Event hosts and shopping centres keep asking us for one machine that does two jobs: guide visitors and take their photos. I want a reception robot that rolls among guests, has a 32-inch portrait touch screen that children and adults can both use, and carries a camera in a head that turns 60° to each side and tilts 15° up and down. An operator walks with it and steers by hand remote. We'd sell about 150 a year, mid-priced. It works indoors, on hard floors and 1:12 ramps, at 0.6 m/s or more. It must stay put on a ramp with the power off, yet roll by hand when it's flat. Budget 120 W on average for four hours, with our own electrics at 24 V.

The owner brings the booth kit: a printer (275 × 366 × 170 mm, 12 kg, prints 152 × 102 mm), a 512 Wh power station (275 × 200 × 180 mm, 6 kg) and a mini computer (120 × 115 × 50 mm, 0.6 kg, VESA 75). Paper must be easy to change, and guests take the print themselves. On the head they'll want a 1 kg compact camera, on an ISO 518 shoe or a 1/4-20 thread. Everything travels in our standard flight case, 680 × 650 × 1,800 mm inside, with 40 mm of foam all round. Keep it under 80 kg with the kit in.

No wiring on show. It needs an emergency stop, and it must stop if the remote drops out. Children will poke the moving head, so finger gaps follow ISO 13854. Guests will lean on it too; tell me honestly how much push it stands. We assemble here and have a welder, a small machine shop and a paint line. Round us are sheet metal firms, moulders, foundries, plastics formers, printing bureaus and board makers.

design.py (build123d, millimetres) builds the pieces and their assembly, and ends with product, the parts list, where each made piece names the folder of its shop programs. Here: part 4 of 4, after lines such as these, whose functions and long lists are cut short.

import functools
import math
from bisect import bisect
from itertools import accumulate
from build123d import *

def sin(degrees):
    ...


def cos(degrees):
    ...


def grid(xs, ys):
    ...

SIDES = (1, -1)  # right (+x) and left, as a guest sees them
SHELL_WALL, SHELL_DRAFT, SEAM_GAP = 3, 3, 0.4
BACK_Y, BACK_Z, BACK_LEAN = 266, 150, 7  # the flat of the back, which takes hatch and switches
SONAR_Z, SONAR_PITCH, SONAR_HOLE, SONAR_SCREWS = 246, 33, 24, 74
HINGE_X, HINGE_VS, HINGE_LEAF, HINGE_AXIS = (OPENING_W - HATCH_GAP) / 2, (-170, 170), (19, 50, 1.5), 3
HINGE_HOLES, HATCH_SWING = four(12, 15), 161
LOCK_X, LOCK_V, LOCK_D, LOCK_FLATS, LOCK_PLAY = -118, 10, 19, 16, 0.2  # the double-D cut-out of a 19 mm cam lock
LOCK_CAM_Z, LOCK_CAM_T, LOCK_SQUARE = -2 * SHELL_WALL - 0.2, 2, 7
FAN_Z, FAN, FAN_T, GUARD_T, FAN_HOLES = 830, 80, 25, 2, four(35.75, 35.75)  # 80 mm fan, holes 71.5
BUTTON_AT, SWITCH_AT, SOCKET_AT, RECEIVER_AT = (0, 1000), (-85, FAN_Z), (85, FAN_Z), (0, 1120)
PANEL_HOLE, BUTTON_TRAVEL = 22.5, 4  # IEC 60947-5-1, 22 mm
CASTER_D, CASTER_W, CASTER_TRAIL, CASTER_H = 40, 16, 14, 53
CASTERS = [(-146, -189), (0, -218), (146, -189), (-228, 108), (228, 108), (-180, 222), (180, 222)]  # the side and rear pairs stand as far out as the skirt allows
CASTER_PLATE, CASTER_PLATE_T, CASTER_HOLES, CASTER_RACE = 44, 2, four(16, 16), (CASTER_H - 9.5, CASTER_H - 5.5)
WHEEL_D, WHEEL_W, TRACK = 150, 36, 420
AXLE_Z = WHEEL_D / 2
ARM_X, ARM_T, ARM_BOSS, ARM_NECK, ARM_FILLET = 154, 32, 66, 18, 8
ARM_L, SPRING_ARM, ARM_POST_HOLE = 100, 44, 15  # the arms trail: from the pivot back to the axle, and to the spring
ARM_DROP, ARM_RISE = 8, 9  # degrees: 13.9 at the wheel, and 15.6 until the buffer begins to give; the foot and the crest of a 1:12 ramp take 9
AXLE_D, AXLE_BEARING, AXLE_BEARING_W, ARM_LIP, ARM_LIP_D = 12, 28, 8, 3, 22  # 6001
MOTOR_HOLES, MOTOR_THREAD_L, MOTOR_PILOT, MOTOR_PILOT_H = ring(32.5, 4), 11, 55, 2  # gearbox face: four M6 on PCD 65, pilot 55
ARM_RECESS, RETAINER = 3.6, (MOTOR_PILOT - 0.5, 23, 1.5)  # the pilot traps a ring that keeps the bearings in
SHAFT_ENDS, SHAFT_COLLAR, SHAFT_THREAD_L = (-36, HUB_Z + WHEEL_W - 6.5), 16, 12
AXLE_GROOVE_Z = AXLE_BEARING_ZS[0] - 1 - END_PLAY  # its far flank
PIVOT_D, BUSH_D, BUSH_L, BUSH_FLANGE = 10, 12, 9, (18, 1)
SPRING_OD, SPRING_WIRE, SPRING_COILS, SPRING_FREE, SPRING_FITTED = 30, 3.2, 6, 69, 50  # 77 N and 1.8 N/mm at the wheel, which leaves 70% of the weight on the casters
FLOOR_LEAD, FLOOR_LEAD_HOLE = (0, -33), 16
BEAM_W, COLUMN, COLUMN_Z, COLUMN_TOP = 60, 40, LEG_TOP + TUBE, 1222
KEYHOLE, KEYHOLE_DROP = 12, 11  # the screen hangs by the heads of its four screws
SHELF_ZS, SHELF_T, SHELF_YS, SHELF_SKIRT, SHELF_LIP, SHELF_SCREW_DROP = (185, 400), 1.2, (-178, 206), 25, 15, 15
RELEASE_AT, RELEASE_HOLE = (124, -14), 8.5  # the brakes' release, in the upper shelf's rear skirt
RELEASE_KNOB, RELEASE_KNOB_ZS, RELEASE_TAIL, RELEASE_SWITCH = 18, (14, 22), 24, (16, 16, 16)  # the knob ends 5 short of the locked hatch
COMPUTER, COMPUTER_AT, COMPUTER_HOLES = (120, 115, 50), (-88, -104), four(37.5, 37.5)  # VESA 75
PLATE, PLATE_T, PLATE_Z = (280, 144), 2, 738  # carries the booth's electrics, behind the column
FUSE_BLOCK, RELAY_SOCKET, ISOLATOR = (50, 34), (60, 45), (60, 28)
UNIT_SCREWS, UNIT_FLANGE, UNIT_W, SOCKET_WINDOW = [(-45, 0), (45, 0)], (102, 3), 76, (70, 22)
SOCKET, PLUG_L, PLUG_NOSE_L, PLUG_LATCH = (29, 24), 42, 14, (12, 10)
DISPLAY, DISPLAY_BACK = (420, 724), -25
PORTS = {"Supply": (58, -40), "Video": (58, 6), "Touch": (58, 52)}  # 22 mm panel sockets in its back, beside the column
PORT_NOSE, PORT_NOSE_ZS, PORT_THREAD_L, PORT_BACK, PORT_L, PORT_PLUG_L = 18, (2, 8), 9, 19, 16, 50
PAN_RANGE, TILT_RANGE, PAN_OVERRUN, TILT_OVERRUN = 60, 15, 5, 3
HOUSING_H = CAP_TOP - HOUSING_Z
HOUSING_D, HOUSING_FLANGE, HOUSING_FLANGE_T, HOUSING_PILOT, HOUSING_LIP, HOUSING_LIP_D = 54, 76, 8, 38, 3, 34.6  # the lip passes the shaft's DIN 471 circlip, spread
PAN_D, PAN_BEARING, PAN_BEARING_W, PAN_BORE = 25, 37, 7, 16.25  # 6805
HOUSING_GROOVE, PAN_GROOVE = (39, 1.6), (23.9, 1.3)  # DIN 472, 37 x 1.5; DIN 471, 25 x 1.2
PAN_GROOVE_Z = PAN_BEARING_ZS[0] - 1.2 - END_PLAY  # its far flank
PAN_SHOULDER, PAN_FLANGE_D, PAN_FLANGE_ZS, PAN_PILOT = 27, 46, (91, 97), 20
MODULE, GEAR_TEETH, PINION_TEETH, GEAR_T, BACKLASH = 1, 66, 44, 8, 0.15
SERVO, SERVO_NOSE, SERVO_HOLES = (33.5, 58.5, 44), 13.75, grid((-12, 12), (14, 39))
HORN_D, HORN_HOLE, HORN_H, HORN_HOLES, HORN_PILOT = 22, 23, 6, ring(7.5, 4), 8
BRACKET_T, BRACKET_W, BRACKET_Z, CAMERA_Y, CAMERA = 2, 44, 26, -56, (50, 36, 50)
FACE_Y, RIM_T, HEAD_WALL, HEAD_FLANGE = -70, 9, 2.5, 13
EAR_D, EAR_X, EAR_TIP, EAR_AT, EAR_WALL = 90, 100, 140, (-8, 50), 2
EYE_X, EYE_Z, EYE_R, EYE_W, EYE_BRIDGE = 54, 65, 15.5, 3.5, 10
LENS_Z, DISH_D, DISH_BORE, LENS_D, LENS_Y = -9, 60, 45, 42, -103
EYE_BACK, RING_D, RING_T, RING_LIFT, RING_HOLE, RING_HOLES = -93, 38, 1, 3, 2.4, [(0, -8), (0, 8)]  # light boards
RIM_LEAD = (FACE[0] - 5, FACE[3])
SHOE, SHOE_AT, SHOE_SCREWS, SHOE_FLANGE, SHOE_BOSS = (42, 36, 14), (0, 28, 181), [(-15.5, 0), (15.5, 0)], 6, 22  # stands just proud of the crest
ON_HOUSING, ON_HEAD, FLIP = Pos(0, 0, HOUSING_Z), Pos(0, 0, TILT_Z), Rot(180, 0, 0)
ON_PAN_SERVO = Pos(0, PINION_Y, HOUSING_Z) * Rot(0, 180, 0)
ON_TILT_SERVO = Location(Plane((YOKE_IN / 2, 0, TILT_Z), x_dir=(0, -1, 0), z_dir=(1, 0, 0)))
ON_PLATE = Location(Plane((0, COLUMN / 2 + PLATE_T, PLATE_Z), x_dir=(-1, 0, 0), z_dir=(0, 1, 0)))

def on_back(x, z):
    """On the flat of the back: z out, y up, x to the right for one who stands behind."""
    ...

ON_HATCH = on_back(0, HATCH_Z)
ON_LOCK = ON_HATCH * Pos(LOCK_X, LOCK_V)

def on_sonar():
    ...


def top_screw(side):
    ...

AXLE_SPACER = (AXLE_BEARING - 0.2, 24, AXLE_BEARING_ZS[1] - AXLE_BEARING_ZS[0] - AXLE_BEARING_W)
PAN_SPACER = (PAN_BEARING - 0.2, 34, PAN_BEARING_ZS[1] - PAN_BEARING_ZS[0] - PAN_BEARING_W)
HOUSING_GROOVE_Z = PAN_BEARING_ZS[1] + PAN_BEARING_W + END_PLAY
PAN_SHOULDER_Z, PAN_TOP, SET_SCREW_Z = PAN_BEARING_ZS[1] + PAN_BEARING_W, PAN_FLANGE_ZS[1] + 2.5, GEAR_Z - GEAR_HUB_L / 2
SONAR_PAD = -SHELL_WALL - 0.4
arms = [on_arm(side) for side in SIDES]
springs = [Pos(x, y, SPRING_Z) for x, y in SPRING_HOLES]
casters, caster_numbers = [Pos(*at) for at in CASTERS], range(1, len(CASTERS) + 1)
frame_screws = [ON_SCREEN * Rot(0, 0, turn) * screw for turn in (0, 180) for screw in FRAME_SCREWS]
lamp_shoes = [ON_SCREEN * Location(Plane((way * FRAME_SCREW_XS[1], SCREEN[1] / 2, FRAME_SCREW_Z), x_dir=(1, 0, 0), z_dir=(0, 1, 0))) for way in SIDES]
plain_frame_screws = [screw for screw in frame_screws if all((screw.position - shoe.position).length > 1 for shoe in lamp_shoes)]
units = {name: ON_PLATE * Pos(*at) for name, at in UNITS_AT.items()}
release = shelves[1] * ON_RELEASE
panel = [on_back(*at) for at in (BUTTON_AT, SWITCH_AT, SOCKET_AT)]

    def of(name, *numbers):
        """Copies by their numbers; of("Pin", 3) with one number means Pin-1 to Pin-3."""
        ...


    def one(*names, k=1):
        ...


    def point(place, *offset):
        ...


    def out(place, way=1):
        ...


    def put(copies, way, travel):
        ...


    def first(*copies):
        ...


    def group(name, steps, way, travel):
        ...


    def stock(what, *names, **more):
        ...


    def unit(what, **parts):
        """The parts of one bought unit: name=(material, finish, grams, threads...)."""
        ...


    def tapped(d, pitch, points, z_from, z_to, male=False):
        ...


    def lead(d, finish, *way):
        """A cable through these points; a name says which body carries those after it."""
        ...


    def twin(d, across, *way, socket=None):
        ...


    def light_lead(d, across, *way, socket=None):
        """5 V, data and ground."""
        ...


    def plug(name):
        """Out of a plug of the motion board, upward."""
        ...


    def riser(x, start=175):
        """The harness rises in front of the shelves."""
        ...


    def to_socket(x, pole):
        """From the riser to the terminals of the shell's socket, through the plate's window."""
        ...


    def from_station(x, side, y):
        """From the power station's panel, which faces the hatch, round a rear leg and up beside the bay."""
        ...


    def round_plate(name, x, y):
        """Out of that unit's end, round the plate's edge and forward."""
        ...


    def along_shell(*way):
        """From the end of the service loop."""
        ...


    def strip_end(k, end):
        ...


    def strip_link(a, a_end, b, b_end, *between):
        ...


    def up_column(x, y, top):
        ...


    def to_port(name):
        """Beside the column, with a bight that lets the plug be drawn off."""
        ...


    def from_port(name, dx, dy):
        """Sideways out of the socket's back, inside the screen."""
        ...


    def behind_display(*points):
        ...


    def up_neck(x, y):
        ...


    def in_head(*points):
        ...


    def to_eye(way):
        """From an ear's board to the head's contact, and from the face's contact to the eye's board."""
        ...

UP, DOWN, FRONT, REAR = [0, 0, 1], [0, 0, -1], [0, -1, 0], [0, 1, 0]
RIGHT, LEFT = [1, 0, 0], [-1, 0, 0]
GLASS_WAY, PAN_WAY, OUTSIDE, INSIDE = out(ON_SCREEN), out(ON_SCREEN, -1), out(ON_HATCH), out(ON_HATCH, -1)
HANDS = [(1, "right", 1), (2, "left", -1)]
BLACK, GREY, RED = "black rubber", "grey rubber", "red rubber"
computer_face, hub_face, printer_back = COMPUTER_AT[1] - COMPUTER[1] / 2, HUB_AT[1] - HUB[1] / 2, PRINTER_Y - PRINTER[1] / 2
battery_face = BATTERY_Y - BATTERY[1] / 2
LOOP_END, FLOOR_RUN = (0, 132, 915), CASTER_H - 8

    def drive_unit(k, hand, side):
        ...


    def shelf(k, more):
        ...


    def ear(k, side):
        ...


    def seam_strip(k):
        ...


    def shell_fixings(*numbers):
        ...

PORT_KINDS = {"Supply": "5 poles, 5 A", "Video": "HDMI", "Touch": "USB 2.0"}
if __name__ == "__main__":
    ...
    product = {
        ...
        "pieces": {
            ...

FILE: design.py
            **unit("box speaker 8 ohm 2 W", Speaker=("ABS", "black plastic", 40)),
            **unit("ultrasonic range sensor 5 V, 40 kHz, 3 m", Ultrasonic_sensor=("ABS", "black plastic", 35, *tapped(3, 0.5, grid((-SONAR_SCREWS / 2, SONAR_SCREWS / 2), (0,)), SONAR_PAD, SONAR_PAD - 8))),
            **unit("radio receiver 2.4 GHz 5 V, serial output, failsafe", Radio_receiver=("ABS", "black plastic", 15)),
            **unit("fan 80 x 25, 24 V 2 W", Fan=("PBT-GF30", "black plastic", 80)),
            **unit("finger guard for 80 mm fan", Fan_guard=("PA6", "black plastic", 8)),
            **unit("emergency stop switch 22 mm, latching, two normally closed contacts, 24 V 3 A", Emergency_stop_switch=("PA6", "yellow plastic", 35, *tapped(22, 1.5, [(0, 0)], 0, -12, True)), Emergency_stop_button=("PA6", "red plastic", 15)),
            **unit("latching main switch 22 mm, two poles, 36 V 20 A", Main_switch=("stainless steel 304", "stainless steel", 40, *tapped(22, 1.5, [(0, 0)], 0, -12, True))),
            **unit("charge socket 22 mm, 3 shrouded poles, 10 A, with cap", Charge_socket=("PA6", "black plastic", 25, *tapped(22, 1.5, [(0, 0)], 0, -12, True))),
            **unit("panel nut M22 x 1.5", Panel_nut=("PA6", "black plastic", 2, *tapped(22, 1.5, [(0, 0)], 0, 4))),
            **unit("panel socket and latching plug, 16 poles, 16 A, keyed", Shell_socket=("PA6", "grey plastic", 70), Shell_plug=("PA6", "grey plastic", 80)),
            **unit("blade fuse block, 6 separate ways, 32 V 30 A, with cover", Fuse_block=("PA6", "black plastic", 90)),
            **unit("enclosed mains socket 230 V 10 A, switched by a 12 V relay, with RCD 30 mA and earth terminal", Relay_socket=("PC", "black plastic", 220)),
            **unit("ideal-diode battery isolator, one input, two outputs, 36 V 15 A", Charge_isolator=("aluminium", "black anodised aluminium", 130)),
            **unit("ring terminal M5", Earth_lug=("copper", "zinc steel", 0.5)),
            **unit("twist-lock pull knob M8, travel 10, with twin Bowden cable", Brake_release=("steel", "red plastic", 30, *tapped(8, 1.25, [(0, 0)], 0, -RELEASE_TAIL, True))),
            **unit("switch block for the pull knob, M8, opens when pulled, 30 V 1 A", Release_switch=("PA6", "black plastic", 8, *tapped(8, 1.25, [(0, 0)], 0, RELEASE_SWITCH[2]))),
            **{name: piece for port, kind in PORT_KINDS.items() for name, piece in (
                unit(f"round panel socket 22 mm, {kind}, with angled lead", **{f"{port}_socket": ("PA6", "black plastic", 15, *tapped(22, 1.5, [(0, 0)], 0, -PORT_THREAD_L, True), *tapped(PORT_NOSE, 1, [(0, 0)], *PORT_NOSE_ZS, True))})
                | unit(f"round plug with screw collar, {kind}", **{f"{port}_plug": ("PA6", "black plastic", 20, *tapped(PORT_NOSE, 1, [(0, 0)], PORT_NOSE_ZS[0] + 0.5, PORT_NOSE_ZS[1]))})).items()},
            **unit("spring-pin connector, 4 poles at 2.54, 2 A, stroke 1, gold plated", Head_contact=("PA6", "black plastic", 1)),
            **unit("pad connector for spring pins, 4 poles at 2.54, 2 A, gold plated", Face_contact=("PA6", "black plastic", 1)),
            **unit("cold shoe ISO 518 with anti-twist lip", Lamp_shoe=("aluminium", "black anodised aluminium", 15)),
            **unit("cam lock 19 mm", Lock_barrel=("zinc", "chrome", 15, *tapped(LOCK_D, 1, [(0, 0)], 0, -2 * SHELL_WALL, True)), Lock_plug=("brass", "chrome", 8, *tapped(4, 0.7, [(0, 0)], LOCK_CAM_Z - LOCK_CAM_T, LOCK_CAM_Z + 5))),
            **unit("straight cam 46 x 16 x 2, square 7", Lock_cam=("steel", "zinc steel", 10)),
            **unit("washer ISO 7093 4.3 x 12 x 1", Lock_washer=("steel", "zinc steel", 1)),
            **unit("washer ISO 7093 4.3 x 12 x 1, A2", Shell_washer=("stainless steel 304", "stainless steel", 1)),
            **unit("lock nut M19 x 1", Lock_nut=("steel", "zinc steel", 3, *tapped(LOCK_D, 1, [(0, 0)], 0, 2.8))),
            **unit("butt hinge 50 x 38", Fixed_hinge_leaf=("stainless steel 304", "stainless steel", 16), Moving_hinge_leaf=("stainless steel 304", "stainless steel", 12)),
            **unit("addressable LED strip 5 V 0.5 W, 80 x 10, self-adhesive", Floor_light_strip=("silicone", "white plastic", 3)),
            **unit("addressable side-bending LED strip 5 V 11 W, 2400 x 5, 60 a metre, self-adhesive", Edge_light_strip=("silicone", "white plastic", 30)),
            **unit("addressable side-bending LED strip 5 V 3.5 W, 760 x 5, 60 a metre, self-adhesive", Rim_light_strip=("silicone", "white plastic", 10)),
            **unit("webbing strap 25 x 500 with cam buckle", Computer_strap=("fabric", "black fabric", 25)),
            **unit("webbing strap 25 x 1000 with cam buckle", Station_strap=("fabric", "black fabric", 45)),
            **unit("webbing strap 25 x 1500 with cam buckle", Printer_strap=("fabric", "black fabric", 45)),
            **unit("rubber buffer ring 21 x 9.8 x 10, 80 Shore A", Wheel_buffer=("rubber", BLACK, 3)),
            **unit("rubber grommet 10 x 16", Floor_grommet=("rubber", BLACK, 1)),
            **unit("flanged plain bush 10 x 12 x 9", Pivot_bush=("acetal (POM)", "dark grey plastic", 1)),
            **unit("flanged ball bearing F688ZZ 8 x 16 x 5", Tilt_bearing_outer_ring=("steel", "steel", 3), Tilt_bearing_inner_ring=("steel", "steel", 1)),
            **unit("parallel key DIN 6885 A 4 x 4 x 20", Key=("steel", "steel", 2)),
            **unit("washer 5.3 x 20 x 1.5", Wheel_washer=("steel", "zinc steel", 3)),
            **unit("slotted shim 16 x 16 x 1, for M5", Shelf_shim=("stainless steel 304", "stainless steel", 1.5)),
            **unit("tripod screw 1/4-20 UNC x 1/4", Tripod_screw=("stainless steel 304", "stainless steel", 3, *tapped(6.35, 1.27, [(0, 0)], 0, -6.35, True))),
            **stock("circlip DIN 471 12 x 1", "Wheel shaft circlip", material="spring steel", finish="blackened steel", flexible=True),
            **stock("circlip DIN 471 25 x 1.2", "Pan shaft circlip", material="spring steel", finish="blackened steel", flexible=True),
            **stock("circlip DIN 472 37 x 1.5", "Housing circlip", material="spring steel", finish="blackened steel", flexible=True),
            **stock("DIN6799 8", "Pivot clip", flexible=True),
            **stock("BEARING 6001", "Wheel bearing outer ring", "Wheel bearing inner ring"),
            **stock("BEARING 6805", "Pan bearing outer ring", "Pan bearing inner ring"),
            **stock("ISO7380 M3x8", "Board screw", "Module screw", "Flange screw", "Pan servo screw", "Horn screw, thread lock", "Ear screw"),
            **stock("ISO7380 M3x8", "Sensor screw", finish="blackened steel"),
            **stock("ISO7380 M3x12", "Pinion screw, thread lock"),
            **stock("ISO7380 M4x6", "Display screw", "Screen pan screw", "Lock screw", "Cap screw"),
            # screws that clamp the ABS shells are tightened lightly, to 0.6 N m
            **stock("ISO7380 M4x10", "Shell screw", "Housing screw", "Yoke screw, thread lock", "Neck screw", "Unit screw", "Chute screw"),
            **stock("ISO7380 M4x12", "Hinge screw", "Head screw", "Shoe screw"),
            **stock("ISO7380 M4x16", "Idler screw, thread lock"),
            **stock("ISO7380 M4x40", "Fan screw"),
            **stock("ISO7380 M5x8", "Caster screw, thread lock", "Sill screw, thread lock", "Clamp screw", "Tray screw", "Shelf screw", "Bridge screw"),
            **stock("ISO7380 M5x10", "Fork screw, thread lock"),
            **stock("ISO7380 M5x12", "Wheel screw, thread lock"),
            **stock("ISO4762 M6x40", "Motor screw"),
            **stock("ISO4762 M6x55", "Screen screw"),
            **stock("ISO4762 M8x16", "Foot screw"),
            **stock("ISO4017 M6x100", "Spring bolt"),  # tightened to 5 N m, which puts 100 MPa on the post's shank
            **stock("ISO10642 M3x8", "Frame screw", "Tilt servo screw"),
            **stock("ISO10642 M3x12", "Lamp shoe screw"),
            **stock("ISO4026 M5x6", "Gear set screw, thread lock"),
            **stock("TAPPING 2.2x6.5", "Light board screw", "Guard screw"),
            **stock("ISO10511 M4", "Hinge nut", "Fan nut"),
            **stock("ISO7040 M6", "Spring nut"),
            **stock("ISO4032 M5", "Earth nut"),
            **stock("ISO4035 M8", "Release nut"),
            **stock("ISO2338 4x8", "Fork dowel"),
            **stock("ISO2338 5x12", "Pan stop pin"),
            **stock("INSERT M3x4", "Ear insert"),
            **stock("INSERT M4x6", "Head insert", "Print tray insert"),
            **stock("FOOT 20x15", "Hatch bumper", finish=GREY),
            **stock("CLINCH M3", "Frame clinch nut"),
            **stock("CLINCH M4", "Carrier clinch nut", "Tongue clinch nut", "Seam clinch nut", "Plate clinch nut"),
            **stock("CLINCH M5", "Fork clinch nut", "Shelf clinch nut", "Bridge clinch nut"),
            **stock("CLINCH M6", "Mount clinch nut"),
            **stock("STANDOFF M3x8", "Tray standoff", "Screen standoff"),
            **stock("STUD M5x12", "Earth stud"),
            **stock("MAGNET 8x3", "Magnet"),
        },
        "bodies": {
            "base": ["Chassis-1"],
            **{f"{hand} arm": [*one("Swing arm", "Axle spacer", "Bearing retainer", k=k), *one(f"{hand.title()} gear motor", f"{hand.title()} motor brake"), *of("Pivot bush", 2 * k - 1, 2 * k),
                               *of("Wheel bearing outer ring", 2 * k - 1, 2 * k), *of("Motor screw", 4 * k - 3, 4 * k)] for k, hand, _ in HANDS},
            **{f"{hand} wheel": [*one("Wheel shaft", "Wheel shaft circlip", "Wheel hub", "Tyre", "Wheel washer", "Wheel screw, thread lock", k=k), f"{hand.title()} motor output-1", *of("Key", 2 * k - 1, 2 * k), *of("Wheel bearing inner ring", 2 * k - 1, 2 * k)] for k, hand, _ in HANDS},
            **{f"caster fork {k}": [f"Caster fork-{k}"] for k in caster_numbers},
            **{f"caster wheel {k}": [f"Caster wheel-{k}"] for k in caster_numbers},
            "pinion": one("Servo horn", "Pan pinion") + of("Pinion screw, thread lock", 4),
            "neck": [*one("Pan shaft", "Shaft liner", "Pan shaft circlip", "Pan gear", "Gear set screw, thread lock", "Pan stop pin", "Yoke", "Neck sleeve", "Neck guard", "Idler pin", "Idler screw, thread lock", "Tilt bearing inner ring"),
                     *of("Pan bearing inner ring", 2), *of("Yoke screw, thread lock", 4), *of("Neck screw", 2), *of("Guard screw", 2), "Servo-2", *of("Tilt servo screw", 4)],
            "head": [*one("Cradle", "Tilt bearing outer ring", "Head shell", "Accessory shoe", "Camera bracket", "Camera", "Camera lens", "Tripod screw", "Rim light strip", "Head contact", "Face contact", "Face rim", "Visor", "Right eye", "Left eye", "Lens dish"),
                     "Servo horn-2", *of("Horn screw, thread lock", 4), *of("Head insert", 6), *of("Head screw", 4), *of("Shoe screw", 2), *of("Ear", 2), *of("Ear insert", 4), *of("Ear screw", 4), *of("Ring light board", 4),
                     *of("Light board screw", 8), *of("Magnet", 8)],
            "hatch": [*one("Hatch", "Print chute", "Print tray", "Hatch bumper", "Lock barrel", "Lock nut"), *of("Moving hinge leaf", 2), *of("Hinge screw", 5, 8), *of("Hinge nut", 5, 8), *of("Chute screw", 2), *of("Print tray insert", 2)],
            "lock cam": one("Lock plug", "Lock cam", "Lock washer", "Lock screw"),
            "stop button": ["Emergency stop button-1"],
        },
        "joins": [
            # the column is MIG welded in a jig
            *[[f"Leg-{k}", other, "weld"] for k in range(1, 5) for other in (f"Foot-{k}", f"Side rail-{2 if k < 3 else 1}")],
            *[["Beam-1", other, "weld"] for other in (*of("Side rail", 2), "Column-1", *of("Cheek", 2))],
            *[[cheek, other, "weld"] for cheek in of("Cheek", 2) for other in ("Column-1", *of("Crossbar", 2))],
            ["Top plate-1", "Column-1", "weld"], ["Electrics plate-1", "Column-1", "weld"],
            *[[f"{part}-{n}", f"{seat}-{(n + 1) // 2}", "press"] for n in range(1, 5) for part, seat in (("Pivot bush", "Swing arm"), ("Wheel bearing outer ring", "Swing arm"), ("Wheel bearing inner ring", "Wheel shaft"),
                                                                                                    ("Mount clinch nut", "Display carrier"), ("Carrier clinch nut", "Display carrier"), ("Fork clinch nut", "Pivot fork"), ("Fork dowel", "Pivot fork"), ("Ear insert", "Ear"))],
            *[[f"Wheel buffer-{k}", f"Spring post-{k}", "press"] for k, _, _ in HANDS],
            *[[copy, seat, "press"] for copies, seat in (
                (of("Tray standoff", 12), "Board tray-1"), (of("Shelf clinch nut", 4), "Shelf-1"), (of("Shelf clinch nut", 5, 8), "Shelf-2"), (of("Screen standoff", 10) + of("Frame clinch nut", 16), "Screen pan-1"),
                (of("Seam clinch nut", 6), "Seam strip-1"), (of("Seam clinch nut", 7, 12), "Seam strip-2"), (of("Plate clinch nut", 8) + ["Earth stud-1"], "Electrics plate-1"),
                (of("Pan bearing outer ring", 2), "Pan housing-1"), (of("Pan bearing inner ring", 2), "Pan shaft-1"), (["Pan stop pin-1"], "Pan gear-1"), (["Tilt bearing outer ring-1"], "Cradle-1"),
                (of("Print tray insert", 2), "Print tray-1"), (of("Bridge clinch nut", 4) + of("Tongue clinch nut", 2), "Pan bridge-1"), (of("Head insert", 6), "Head shell-1")) for copy in copies],
            *[[copy, seat, "glue"] for copies, seat in (
                (one("Hatch stop", "Radio receiver"), "Rear shell-1"), (of("Floor light strip", 8), "Chassis-1"), (["USB hub-1"], "Shelf-1"), (["Battery pad-1"], "Battery clamp-1"),
                (of("Screen frame", 2) + ["Edge light strip-1"], "Edge light-1"), (["Rim light strip-1", "Head contact-1", *of("Magnet", 4)], "Head shell-1"), (["Visor-1", "Face contact-1", *of("Magnet", 5, 8)], "Face rim-1"),
                (one("Right eye", "Left eye", "Lens dish"), "Visor-1"), (["Shaft liner-1"], "Pan shaft-1"), (["Hatch bumper-1"], "Hatch-1")) for copy in copies],
            *[[f"Magnet-{k}", f"Magnet-{k + 4}", "magnet"] for k in range(1, 5)],
            *[[strap, held, "tie"] for name, held in (("Station strap", "Power station-1"), ("Printer strap", "Printer-1")) for strap in of(name, 2)],
            ["Computer strap-1", "Computer-1", "tie"],
        ],
        "joints": [
            *[{"name": f"{hand} springing", "type": "hinge", "on": "base", "moves": f"{hand} arm", "at": point(arms[k - 1], ARM_L, 0, ARM_T / 2), "axis": RIGHT, "range": [-ARM_DROP, ARM_RISE]} for k, hand, _ in HANDS],
            *[{"name": f"{hand} wheel", "type": "hinge", "on": f"{hand} arm", "moves": f"{hand} wheel", "at": [side * TRACK / 2, 0, AXLE_Z], "axis": RIGHT} for _, hand, side in HANDS],
            *[{"name": f"caster swivel {k}", "type": "hinge", "on": "base", "moves": f"caster fork {k}", "at": [x, y, sum(CASTER_RACE) / 2], "axis": UP} for k, (x, y) in enumerate(CASTERS, 1)],
            *[{"name": f"caster roll {k}", "type": "hinge", "on": f"caster fork {k}", "moves": f"caster wheel {k}", "at": [x, y - CASTER_TRAIL, CASTER_D / 2], "axis": RIGHT} for k, (x, y) in enumerate(CASTERS, 1)],
            # the ranges of pan and tilt are the controller's limits; the hard stops lie a few degrees beyond them and aren't listed
            {"name": "pan", "type": "hinge", "on": "base", "moves": "neck", "at": point(ON_HOUSING, 0, 0, PAN_SHOULDER_Z), "axis": UP, "range": [-PAN_RANGE, PAN_RANGE]},
            {"name": "pan pinion", "type": "hinge", "on": "base", "moves": "pinion", "at": point(ON_PAN_SERVO), "axis": UP},
            {"name": "tilt", "type": "hinge", "on": "neck", "moves": "head", "at": point(ON_HEAD), "axis": RIGHT, "range": [-TILT_RANGE, TILT_RANGE]},
            {"name": "hatch", "type": "hinge", "on": "base", "moves": "hatch", "at": point(ON_HATCH, HINGE_X, 0, HINGE_AXIS), "axis": [0, -sin(BACK_LEAN), cos(BACK_LEAN)], "range": [0, HATCH_SWING], "after": {"lock": 90}, "holds_by": "hand"},
            {"name": "lock", "type": "hinge", "on": "hatch", "moves": "lock cam", "at": point(ON_LOCK), "axis": OUTSIDE, "range": [0, 90], "holds_by": ["Lock barrel-1", "Lock plug-1"]},
            {"name": "stop", "type": "slide", "on": "base", "moves": "stop button", "at": point(panel[0]), "axis": INSIDE, "range": [0, BUTTON_TRAVEL], "holds_by": ["Emergency stop switch-1", "Emergency stop button-1"]},
        ],
        "stops": [
            *[{"joint": f"{hand} springing", "at": angle, "between": [f"Swing arm-{k}", other]} for k, hand, _ in HANDS for angle, other in ((-ARM_DROP, "Chassis-1"), (ARM_RISE, f"Wheel buffer-{k}"))],
            {"joint": "hatch", "at": 0, "between": ["Hatch-1", "Hatch stop-1"]}, {"joint": "hatch", "at": HATCH_SWING, "between": ["Hatch bumper-1", "Rear shell-1"]},
        ],
        "couples": [{"follows": "pan pinion", "drive": "pan", "ratio": -GEAR_TEETH / PINION_TEETH, "between": ["Pan pinion-1", "Pan gear-1"]}],
        "springs": [{"copy": f"Wheel spring-{k}", "from": [f"{hand} arm", point(springs[k - 1])], "to": ["base", point(springs[k - 1], 0, 0, SPRING_FITTED)]} for k, hand, _ in HANDS],
        "rolls": {"along": FRONT, "wheels": [[f"{hand} wheel", f"Tyre-{k}"] for k, hand, _ in HANDS] + [[f"caster roll {k}", f"Caster wheel-{k}"] for k in caster_numbers]},
        "drives": [
            *[{"joint": f"{hand} wheel", "by": one(f"{hand.title()} gear motor", f"{hand.title()} motor output"), "rated": 4, "peak": 4.5, "speed": 540, "brake": True} for _, hand, _ in HANDS],  # the peak is what the bridges' current limit leaves; each brake holds 5.1 N m at its wheel; a 1:12 ramp asks 2.2
            {"joint": "pan", "by": ["Servo-1", "Servo horn-1"], "rated": 2, "peak": 4, "speed": 60},
            {"joint": "tilt", "by": ["Servo-2", "Servo horn-2"], "rated": 3, "peak": 6, "speed": 40},
        ],
        "tools": [{"on": "Accessory shoe-1", "at": point(ON_HEAD * Pos(*SHOE_AT), 0, 0, SHOE[2]), "payload_kg": 1}],  # a compact camera with its lens, on a shoe foot or a 1/4-20 stud
        # Plugs, and the ties that hold the harness to the shelves' lips, aren't drawn; battery leads, twin leads and light ribbons are drawn core by core, and every other lead is a sheath with several cores
        # Supply rails. All that sits in the rear shell is wired through one 16-pole plug and a service loop.
        #   29 V, 8 A: charge socket, 10 A fuse, isolator, and from there to the battery's charge port and the power station's DC input; the isolator keeps the socket dead, and the charger's plug grounds the third pole, which disables the drives
        #   24 V, 15 A: battery with its own fuse and protection; through a 15 A way of the fuse block and the main switch's first pole to the motion board's reverse-polarity switch; every fuse on the board resets itself
        #   24 V, 1 A: the fan; through the stop button's first contact to the relay's coil, the precharge resistor and both brakes, each on its own lead
        #   24 V switched, 2 x 3.1 A: behind the stop relay; one current-limited full bridge and one motor lead for each wheel; the enable of both bridges and the brakes passes the brake release's switch and the stop button's second contact, and is read back
        #   12 V, 5 A: converter behind the stop relay; a fuse and a lead each for the pan servo (1.1 A) and the tilt servo (1.5 A, which passes its 2.5 A peak for some seconds), with the bus that reads their encoders
        #   5 V, 3 A: converter ahead of the relay; controller, both wheel encoders, receiver and range sensor (0.2 A)
        #   5 V, 2 x 5 A: converters for the lights alone; one for floor (0.8 A) and edge (2.2 A), one for the head (1.5 A); each light has its own fuse and lead; the face's contact carries 5 V, ground, data in and data on
        #   12 V, 10 A: the power station's outlet, through the main switch's second pole to the fuse block; computer, hub, video board with display, and the relay socket's coil; camera, touch board and the serial lead to the motion board run from USB
        #   mains, 400 W: the power station's outlet, through the relay socket and its RCD to the printer alone; its earth is bonded to the frame's stud
        "cables": [
            lead(4, BLACK, (45, battery_face, 115), (45, -12, 122), (15, -42, 128), *plug("battery")[::-1]),
            lead(4, RED, (-45, battery_face, 115), (-50, -20, 128), (-70, -160, 146), *riser(-72), (-72, -150, 635), (-72, -30, 642), (-72, 24, 646), (-72, 38, 662), point(units["fuse block"], -12, -FUSE_BLOCK[0] / 2, 16)),
            lead(4, RED, *plug("battery"), (30, -95, 140), (60, -165, 146), *riser(64), *to_socket(64, 100)),

            lead(5, BLACK, (-60, battery_face, 115), (-62, -20, 128), (-78, -160, 150), *riser(-80), *round_plate("charge isolator", -80, 12)[::-1]),
            lead(4, GREY, *plug("stop"), (42, -182, 146), *riser(44), *to_socket(44, 68)),
            lead(3, BLACK, *plug("fan"), (50, -182, 146), *riser(50), *to_socket(50, 76)),
            lead(3, GREY, *plug("charger"), (58, -182, 146), *riser(56), *to_socket(56, 84)),
            lead(3, GREY, *plug("receiver"), (60, -178, 152), *riser(79), *to_socket(79, 92)),
            lead(7, BLACK, (58, COLUMN / 2 + PLATE_T, 780), (58, -7, 806), (50, -5, 829), (33, 27, 843), (0, 49, 808), (-16, 46, 740), point(units["fuse block"], -UNIT_W / 2, 12, 22)),
            lead(5, BLACK, point(units["fuse block"], 0, FUSE_BLOCK[0] / 2, 16), point(units["charge isolator"], 0, -ISOLATOR[0] / 2, 16)),
            lead(12, BLACK, point(units["shell socket"], 0, 0, SOCKET[1] + PLUG_L), (51, 117, 779), (0, 124, 785), (-70, 72, 836), (-112, 62, 896), (-72, 60, 960), (21, 58, 974), (92, 63, 951), (102, 100, 919), (57, 134, 905), LOOP_END),  # lets the rear shell stand 400 back
            lead(8, BLACK, *along_shell((35, 96, 893), (72, 83, 841), point(panel[1], 0, 0, -64), point(panel[1], 0, 0, -34))),
            lead(6, BLACK, *along_shell((-40, 120, 890), (-78, 107, 841), point(panel[2], 0, 0, -50), point(panel[2], 0, 0, -24))),
            lead(4, GREY, *along_shell((0, 104, 940), (0, 88, 972), point(panel[0], 0, 0, -62), point(panel[0], 0, 0, -42))),
            lead(3, BLACK, *along_shell((34, 148, 892), (56, 162, 850), point(on_back(0, FAN_Z), -FAN / 2, 0, -15))),
            lead(3, GREY, *along_shell((-26, 138, 950), (-30, 134, 1000), point(on_back(*RECEIVER_AT), 0, -50, -12), point(on_back(*RECEIVER_AT), 0, -23, -10))),
            lead(5, BLACK, *from_station(-60, -1, 110), (-152, 66, 748), point(units["charge isolator"], UNIT_W / 2, -12, 20)),
            lead(6, BLACK, *from_station(-30, -1, 100), (-148, 62, 686), point(units["fuse block"], UNIT_W / 2, -14, 28)),
            lead(7, BLACK, *from_station(60, 1, 110), (150, 62, 700), point(units["relay socket"], -UNIT_W / 2, 0, 30)),
            lead(6, BLACK, point(units["relay socket"], 0, 0, 45), (80, 100, 690), (40, 104, 630), (-20, 70, 588), (-60, -20, 584), (-74, -140, 584), (-94, -196, 574), (-100, -212, 516), (-100, -198, 464),
                 (-100, printer_back, 457)),  # held behind the column, so it follows the printer out of the hatch
            lead(3, GREY, point(units["fuse block"], -UNIT_W / 2, -8, 16), (-20, 42, 700), (20, 48, 716), point(units["relay socket"], UNIT_W / 2, 14, 26)),
            lead(3, "#8fae2a rubber", point(units["relay socket"], UNIT_W / 2, -10, 14), (22, 32, 700), (4, 27, 716), point(ON_PLATE, 0, -5, 0.5)),
            *[lead(5, BLACK, *plug(f"{hand} motor"), (side * 66, -66, 140), (side * 92, -88, 150), f"{hand} arm", (side * 116, -108, 147), (side * 123, -118, 131)) for _, hand, side in HANDS],
            *[lead(3.5, GREY, *plug(f"{hand} encoder"), (side * 80, -118, 138), f"{hand} arm", (side * 104, -138, 144), (side * 113, -144, 124.6)) for _, hand, side in HANDS],
            *[lead(3, BLACK, *plug(f"{hand} brake"), (side * 80, -150, 134), f"{hand} arm", (side * 98, -160, 140), (side * 110, -163, 126.4)) for _, hand, side in HANDS],
            *[lead(5, GREY, point(release, 0, 0, -RELEASE_TAIL), (RELEASE_AT[0], 130, 386), (side * 40 + 84, 20, 384), (side * 126, -140, 382), (side * 140, -196, 360), (side * 142, -214, 290), (side * 134, -222, 180), f"{hand} arm",
                   (side * 124, -206, 146), (side * 123, -174, 139)) for _, hand, side in HANDS],  # the brakes' Bowden cables
            lead(3, GREY, *plug("release"), (84, -184, 152), (108, -204, 200), (112, -204, 340), (114, -180, 378), (116, -130, 380), (RELEASE_AT[0] - 6, 120, 380), (RELEASE_AT[0] - 6, SHELF_YS[1] - SHELF_T - 4 - RELEASE_SWITCH[2], 380)),
            lead(3.5, GREY, *plug("sonar"), (-10, -200, 150), (-4, -218, 205), point(on_sonar(), 0, -4, -38), point(on_sonar(), 0, 0, -21)),
            # the floor strips make one open chain, from the right rear round the back to the right front
            *light_lead(1.6, RIGHT, (-56, -170, 135), (-22, -50, 118), (*FLOOR_LEAD, 85), (*FLOOR_LEAD, 50), (6, -20, 41), *[(x, y, FLOOR_RUN) for x, y in ((60, 20), (84, 58), (130, 72), (184, 80))], *strip_end(3, -1)[::-1], socket="floor light"),
            *strip_link(3, 1, 2, 1, (185, 184), (150, 187), (120, 188)), *strip_link(2, -1, 6, -1), *strip_link(6, 1, 7, 1, (-120, 188), (-150, 187), (-185, 184)),
            *strip_link(7, -1, 4, 1, (-184, 80), (-130, 72), (-72, 50), (-72, -50), (-130, -92), (-180, -100), (-224, -103)),
            *strip_link(4, -1, 5, -1, (-172, -185), (-168, -170), (-140, -156), (-114, -162)), *strip_link(5, 1, 1, 1), *strip_link(1, -1, 0, -1, (114, -162), (140, -156), (168, -170), (172, -185)),
            # the screen's leads end in three plugs at its back
            *light_lead(1.6, RIGHT, (-40, -200, 150), *riser(-34), *up_column(30, -44, 800), *to_port("Supply"), socket="edge light"),
            lead(4, BLACK, *round_plate("fuse block", 0, 18)[:2], (-156, 12, 730), (-120, -30, 776), (-50, -48, 826), (0, -50, 836), (32, -50, 842), *to_port("Supply")[1:]),
            lead(5, BLACK, (-44, computer_face, 215), (-40, -182, 220), *riser(-16, 260), *up_column(36, -36, 820), *to_port("Video")),
            lead(3.5, BLACK, (45, hub_face, 197), (42, -160, 208), (30, -184, 225), *riser(22, 260), *up_column(30, -30, 860), *to_port("Touch")),
            *light_lead(1.6, RIGHT, *behind_display(*from_port("Supply", 0, -1), (68, -130, -35), (68, -300, -35), (60, -358, -35), (56, -369, -24), (56, -373.2, -11.6))),
            lead(4, BLACK, *behind_display(*from_port("Supply", -1, 0), (9, -58, -32), (10, -110, -32), (10, -165, -32))),
            lead(5, BLACK, *behind_display(*from_port("Video", -1, 0), (-13, -19, -32), (-24, -100, -32), (-24, -165, -32))),
            lead(3.5, BLACK, *behind_display(*from_port("Touch", -1, 0), (6, 76, -33), (0, 120, -33), (0, 158, -33))),
            lead(3, GREY, *behind_display((30, -165, -32), (32, -140, -33), (34, -110, -30), (34, -100, DISPLAY_BACK))),
            lead(1, GREY, *behind_display((0, 182, -33), (0, 210, -33), (0, 240, -30), (0, 250, DISPLAY_BACK))),
            *[core for way in SIDES for core in twin(1.4, GLASS_WAY, *behind_display((way * 30, -215, -32), (way * 34, -280, -34), (way * 70, -328, -34), (way * 140, -330, -34), (way * 146, -295, -34), (way * 157, -280, -34)))],
            lead(4, BLACK, *round_plate("fuse block", -62, 8), *riser(-62, 280)[::-1], (-84, -194, 232), (-112, -184, 216), (-118, computer_face, 215)),
            lead(3.5, BLACK, *round_plate("fuse block", -54, -2), *riser(-54, 300)[::-1], (-20, -176, 262), (60, -120, 246), (75, -74, 216), (75, -82, 199), (75, -100, 197)),
            lead(3.5, BLACK, *plug("computer"), (-82, -184, 152), (-96, -200, 185), (-98, -186, 213), (-98, computer_face, 215)),
            lead(4, BLACK, (COMPUTER_AT[0] + COMPUTER[0] / 2, -115, 205), (0, -116, 203), (25, -120, 197)),
            lead(4, BLACK, (100, hub_face, 197), (100, -162, 210), (104, -194, 240), (118, -198, 400), (128, -194, 550), (130, -160, 582), (130, 0, 581), (106, 24, 581), (82, 0, 581), (82, -165, 582), (82, -198, 556),
                 (82, -192, 526), (82, printer_back, 520)),  # its loop lets the printer be drawn out
            lead(3.5, BLACK, *plug("pan servo"), (36, -200, 150), *riser(30), *up_column(13, -32, 1120), (30, -52, 1180), (22, -58, 1255), (44, -40, 1288), (44, 40, 1294), (34, 70, 1298), point(ON_PAN_SERVO, -SERVO[0] / 2, 25, -24)),
            lead(3.5, BLACK, *plug("tilt servo"), (44, -202, 150), *riser(36), *up_column(8, -38, 1120), *up_neck(-4, 2), (0, 0, 1420), point(ON_TILT_SERVO, 0, SERVO[1] - SERVO_NOSE, -24)),
            *light_lead(1.6, RIGHT, (-30, -200, 150), *riser(-26), *up_column(-8, -32, 1120), *up_neck(2.5, 2.5), (-6, 10, 1425), *in_head((-24, 30, -48), (-62, 30, -25), (-78, 0, 35), (-86, -8, 49), (-EAR_X - RING_LIFT, *EAR_AT)), socket="head light"),
            lead(4, BLACK, (70, hub_face, 197), (62, -160, 210), (20, -182, 238), *riser(10, 280), *up_column(2, -33, 1120), *up_neck(0, -4), (0, -12, 1425), (0, -20, 1442), *in_head((0, -24, -24), (0, CAMERA_Y + CAMERA[1] / 2, LENS_Z))),
            *to_eye(1), *to_eye(-1),
            *light_lead(1.2, UP, *in_head(*[(x, y, EYE_Z) for x, y in ((3 - EYE_X, EYE_BACK + RING_LIFT + RING_T), (-45, -74), (0, -62), (45, -74), (EYE_X - 3, EYE_BACK + RING_LIFT + RING_T))])),
            *light_lead(1.2, UP, *in_head((EAR_X + RING_LIFT, EAR_AT[0] + 3, EAR_AT[1]), (86, -6, 46), (84, -35, 28), (100, -56, 22), (RIM_LEAD[0], -63, RIM_LEAD[1]), (RIM_LEAD[0], FACE_Y + 2, RIM_LEAD[1]))),
        ],
        "order": [
            first("Chassis-1"), put("Floor grommet-1", DOWN, 15),
            *[put(one("Caster plate", "Caster fork", "Caster wheel", k=k), DOWN, 60) for k in caster_numbers],
            put(of("Caster screw, thread lock", len(CASTERS) * len(CASTER_HOLES)), DOWN, 65), put(of("Floor light strip", 8), DOWN, 60),
            put("Battery-1", UP, 90), *group("clamp", [first("Battery clamp-1"), put("Battery pad-1", DOWN, 90)], UP, 100), put(of("Clamp screw", 4), UP, 95),
            *group("tray", [first("Board tray-1"), put(of("Tray standoff", 12), DOWN, 25), put("Motion board-1", UP, 20), put(of("Board screw", 12), UP, 20)], UP, 100), put(of("Tray screw", 4), UP, 95),
            *drive_unit(*HANDS[0]), *drive_unit(*HANDS[1]),
            *group("column", [
                first("Beam-1"), put("Side rail-1", RIGHT, 40), put("Side rail-2", LEFT, 40), put(of("Leg", 4), DOWN, 40), put(of("Foot", 4), DOWN, 20), put("Column-1", UP, 40), put("Top plate-1", UP, 20),
                put("Cheek-1", RIGHT, 200), put("Cheek-2", LEFT, 200), put(of("Crossbar", 2), GLASS_WAY, 120),
                *group("electrics plate", [first("Electrics plate-1"), put(of("Plate clinch nut", 8) + ["Earth stud-1"], FRONT, 20)], REAR, 40),
            ], UP, 200),
            put(of("Foot screw", 4), DOWN, 70),
            *shelf(1, [put("USB hub-1", UP, 60)]), *shelf(2, [put("Brake release-1", REAR, 40), put("Release nut-1", FRONT, 30), put("Release switch-1", FRONT, 30)]),
            put(one("Shell socket", "Shell plug"), REAR, 40), put(one("Fuse block", "Relay socket", "Charge isolator"), REAR, 80), put(of("Unit screw", 8), REAR, 80), put("Earth lug-1", REAR, 80), put("Earth nut-1", REAR, 80),
            *group("pan unit", [
                first("Pan bridge-1"), put(of("Bridge clinch nut", 4), UP, 95), put("Tongue clinch nut-1", out(top_screw(-1), -1), 10), put("Tongue clinch nut-2", out(top_screw(1), -1), 10),
                put(one("Servo", "Servo horn"), UP, 30), put(of("Pan servo screw", 4), DOWN, 60), put("Pan pinion-1", DOWN, 55), put(of("Pinion screw, thread lock", 4), DOWN, 55),
                *group("pan bearings", [first("Pan housing-1"), put(one("Pan bearing outer ring", "Pan bearing inner ring"), UP, 100), put("Pan spacer-1", UP, 90),
                                        put(one("Pan bearing outer ring", "Pan bearing inner ring", k=2), UP, 25), put("Housing circlip-1", UP, 20)], UP, 60),
                put(of("Housing screw", 4), DOWN, 65),
                *group("shoulders", [first("Cap flange-1"), put("Shoulder cap-1", DOWN, 30), put(of("Cap screw", 4), DOWN, 50)], UP, 100), put(of("Flange screw", 4), UP, 25),
                *group("pan shaft", [first("Pan shaft-1"), put("Shaft liner-1", UP, 135)], UP, 135), put("Pan shaft circlip-1", DOWN, 60),
                *group("pan gear", [first("Pan gear-1"), put("Pan stop pin-1", UP, 20)], DOWN, 60), put("Gear set screw, thread lock-1", FRONT, 60),
            ], UP, 60),
            put(of("Bridge screw", 4), DOWN, 20),
            *group("front shell", [
                first("Front shell-1"), *seam_strip(1), *seam_strip(2), *shell_fixings(*range(5, 11)),
                put("Ultrasonic sensor-1", out(on_sonar(), -1), 300), put(of("Sensor screw", 2), out(on_sonar()), 25),
            ], FRONT, 320),
            *shell_fixings(1, 3, 4),
            *group("screen", [
                first(*one("Display case", "Display panel", "Touch glass")),
                *[step for k in (1, 2) for step in group(f"carrier {k}", [first(f"Display carrier-{k}"), put(of("Mount clinch nut", 2 * k - 1, 2 * k) + of("Carrier clinch nut", 2 * k - 1, 2 * k), GLASS_WAY, 25)], PAN_WAY, 30)],
                put(of("Display screw", 8), PAN_WAY, 30),
                *group("screen pan", [
                    first("Screen pan-1"), put(of("Screen standoff", 10), PAN_WAY, 15), *[put(f"Frame clinch nut-{k}", out(screw, -1), 10) for k, screw in enumerate(frame_screws, 1)],
                    put([f"{port} socket-1" for port in PORTS], PAN_WAY, 25), put(of("Panel nut", 4, 6), GLASS_WAY, 30),
                    put(one("Video board", "Touch board") + of("Speaker", 2), GLASS_WAY, 35), put(of("Module screw", 10), GLASS_WAY, 30),
                ], PAN_WAY, 40),
                put(of("Screen pan screw", 4), PAN_WAY, 20), put("Screen frame-1", RIGHT, 250), put("Screen frame-2", LEFT, 250),
                *[put(f"Frame screw-{k}", out(screw), 20) for k, screw in enumerate(plain_frame_screws, 1)], put(of("Lamp shoe", 2), out(lamp_shoes[0]), 20), put(of("Lamp shoe screw", 2), out(lamp_shoes[0]), 25),
                *group("edge light", [first("Edge light-1"), put("Edge light strip-1", PAN_WAY, 15)], GLASS_WAY, 30),
                put(of("Screen post", 4), PAN_WAY, 20), put(of("Screen screw", 4), PAN_WAY, 70),
            ], GLASS_WAY, 150)[:1],
            {"put": ["@screen"], "path": [[KEYHOLE_DROP * v for v in out(lamp_shoes[0])], [150 * v for v in GLASS_WAY]]},  # it hangs by its screws, which are then tightened from behind
            put([f"{port} plug-1" for port in PORTS], PAN_WAY, 40),
            *group("rear shell", [
                first("Rear shell-1"), put("Hatch stop-1", INSIDE, 40), put("Radio receiver-1", INSIDE, 150),
                put(one("Emergency stop switch", "Emergency stop button"), OUTSIDE, 60), put(one("Main switch", "Charge socket"), OUTSIDE, 50), put(of("Panel nut", 3), INSIDE, 60),
                put("Fan-1", INSIDE, 60), put("Fan guard-1", INSIDE, 30), put(of("Fan screw", 4), OUTSIDE, 50), put(of("Fan nut", 4), INSIDE, 20),
                *group("hatch", [
                    first("Hatch-1"), *group("print tray", [first("Print tray-1"), put(of("Print tray insert", 2), INSIDE, 15)], OUTSIDE, 30),
                    put("Print chute-1", INSIDE, 30), put(of("Chute screw", 2), INSIDE, 45), put("Hatch bumper-1", OUTSIDE, 40),
                    put(one("Lock barrel", "Lock plug"), OUTSIDE, 30), put("Lock nut-1", INSIDE, 30),
                    *[put(one("Fixed hinge leaf", "Moving hinge leaf", k=k), OUTSIDE, 20) for k in (1, 2)], put(of("Hinge screw", 5, 8), OUTSIDE, 20), put(of("Hinge nut", 5, 8), INSIDE, 20),
                ], OUTSIDE, 60),
                put(of("Hinge screw", 4), OUTSIDE, 20), put(of("Hinge nut", 4), INSIDE, 20), put("Lock cam-1", INSIDE, 20), put("Lock washer-1", INSIDE, 20), put("Lock screw-1", INSIDE, 20),
            ], REAR, 320)[:1],
            put("Computer-1", REAR, 450), {"put": ["Computer strap-1"], "in_place": "tied"},
            put("Power station-1", REAR, 320), {"put": of("Station strap", 2), "in_place": "tied"}, put("Printer-1", REAR, 450), {"put": of("Printer strap", 2), "in_place": "tied"},
            put("@rear shell", REAR, 320), *shell_fixings(2, *range(11, 19)),
            put("Yoke-1", UP, 30), put(of("Yoke screw, thread lock", 4), UP, 175), put("Neck sleeve-1", UP, 180), put("Neck screw-1", RIGHT, 30), put("Neck screw-2", LEFT, 30),
            {"put": one("Servo", "Servo horn", k=2), "path": [[-HORN_H - 0.5, 0, 0], [0, 0, 100]]}, put(of("Tilt servo screw", 4), RIGHT, 20),
            *group("cradle", [first("Cradle-1"), put(one("Tilt bearing outer ring", "Tilt bearing inner ring"), LEFT, 15)], REAR, 70),
            put(of("Horn screw, thread lock", 4), RIGHT, 20), put("Idler pin-1", LEFT, 20), put("Idler screw, thread lock-1", LEFT, 25),
            *group("head shell", [
                first("Head shell-1"), put(of("Head insert", 4), FRONT, 130), put(of("Head insert", 5, 6), UP, 25), put("Accessory shoe-1", UP, 25), put(of("Shoe screw", 2), UP, 30),
                *ear(1, 1), *ear(2, -1), put(["Rim light strip-1", "Head contact-1", *of("Magnet", 4)], FRONT, 15),
            ], UP, 200)[:1],
            {"put": ["@head shell"], "path": [[0, 20, 0], [0, 0, 200]]}, {"put": ["Neck guard-1"], "path": [[0, 0, 22], [0, -100, 0]]}, put(of("Guard screw", 2), FRONT, 90),
            *group("camera", [first("Camera-1", "Camera lens-1"), put("Camera bracket-1", UP, 20), put("Tripod screw-1", UP, 60)], FRONT, 130), put(of("Head screw", 4), FRONT, 160),
            *group("face", [
                first("Visor-1"), put(one("Right eye", "Left eye", "Lens dish"), REAR, 50), put(of("Ring light board", 2), REAR, 25), put(of("Light board screw", 4), REAR, 25),
                put("Face rim-1", REAR, 20), put(["Face contact-1", *of("Magnet", 5, 8)], REAR, 15),
            ], FRONT, 60),
        ],
        "show": [
            {"light": True, "seconds": 0.3}, {"move": {"roll": 600}, "seconds": 1.6}, {"move": {"pan": 50, "tilt": -10}, "seconds": 1}, {"move": {"pan": -50, "tilt": 12}, "seconds": 1.7},
            {"move": {"pan": 0, "tilt": 0}, "seconds": 0.9}, {"move": {"roll": 0}, "seconds": 1.6},
        ],
        "tolerances": {  # bearing seats, and the lengths that keep each stack's end play above nought
            "Swing arm": {"general": "ISO 2768-mK", "datums": [[ARM_BOSS / 2 - 2, 0, 0], [AXLE_BEARING / 2, 0, ARM_T / 2]],
                          "features": [{"at": [AXLE_BEARING / 2, 0, ARM_T / 2], "size": "JS7", "ra": 1.6}, {"at": [ARM_L + BUSH_D / 2, 0, ARM_T / 2], "size": "H7", "position": 0.1},
                                       {"at": [MOTOR_PILOT / 2 - 5, 0, ARM_RECESS], "place": 0.05}, {"at": [ARM_LIP_D / 2 + 1, 0, ARM_T - ARM_LIP], "place": 0.05}]},
            "Wheel shaft": {"general": "ISO 2768-mK", "datums": [[0, SHAFT_COLLAR / 2 - 1, ARM_T - ARM_LIP], [-AXLE_D / 2, 0, ARM_T / 2]],
                            "features": [{"at": [-AXLE_D / 2, 0, ARM_T / 2], "size": "js6", "ra": 0.8}, {"at": [0.1 - AXLE_D / 2, 0, AXLE_GROOVE_Z], "place": 0.05}]},
            "Pan housing": {"general": "ISO 2768-mK", "datums": [[HOUSING_D / 2, 0, 0], [PAN_BEARING / 2, 0, HOUSING_H / 2]],
                            "features": [{"at": [PAN_BEARING / 2, 0, HOUSING_H / 2], "size": "JS7", "ra": 1.6}, {"at": [PAN_BEARING / 2 - 1, 0, HOUSING_LIP], "place": 0.1},
                                         {"at": [PAN_BEARING / 2 + 0.5, 0, HOUSING_GROOVE_Z + HOUSING_GROOVE[1]], "place": 0.1}]},
            "Pan shaft": {"general": "ISO 2768-mK", "datums": [[PAN_SHOULDER / 2 - 0.5, 0, PAN_SHOULDER_Z], [PAN_D / 2, 0, HOUSING_H / 2]],
                          "features": [{"at": [PAN_D / 2, 0, HOUSING_H / 2], "size": "js7", "ra": 0.8}, {"at": [PAN_D / 2 - 0.3, 0, PAN_GROOVE_Z], "place": 0.05}]},
            **{name: {"general": "ISO 2768-mK", "datums": [[bore / 2 + 0.5, 0, 0], [outside / 2, 0, length / 2]], "features": [{"at": [bore / 2 + 0.5, 0, length], "place": 0.05}]}
               for name, (outside, bore, length) in (("Axle spacer", AXLE_SPACER), ("Pan spacer", PAN_SPACER))},
        },
        "carries": [{"on": ["Shelf-2"], "newtons": 200}],
        "spec": {"size": [580, 560, 1680], "grams": 45000 + 18600, "volts": 24, "watts": 120, "run_hours": 4, "mates": [["Accessory shoe-1", "1/4-20"]]},
    }
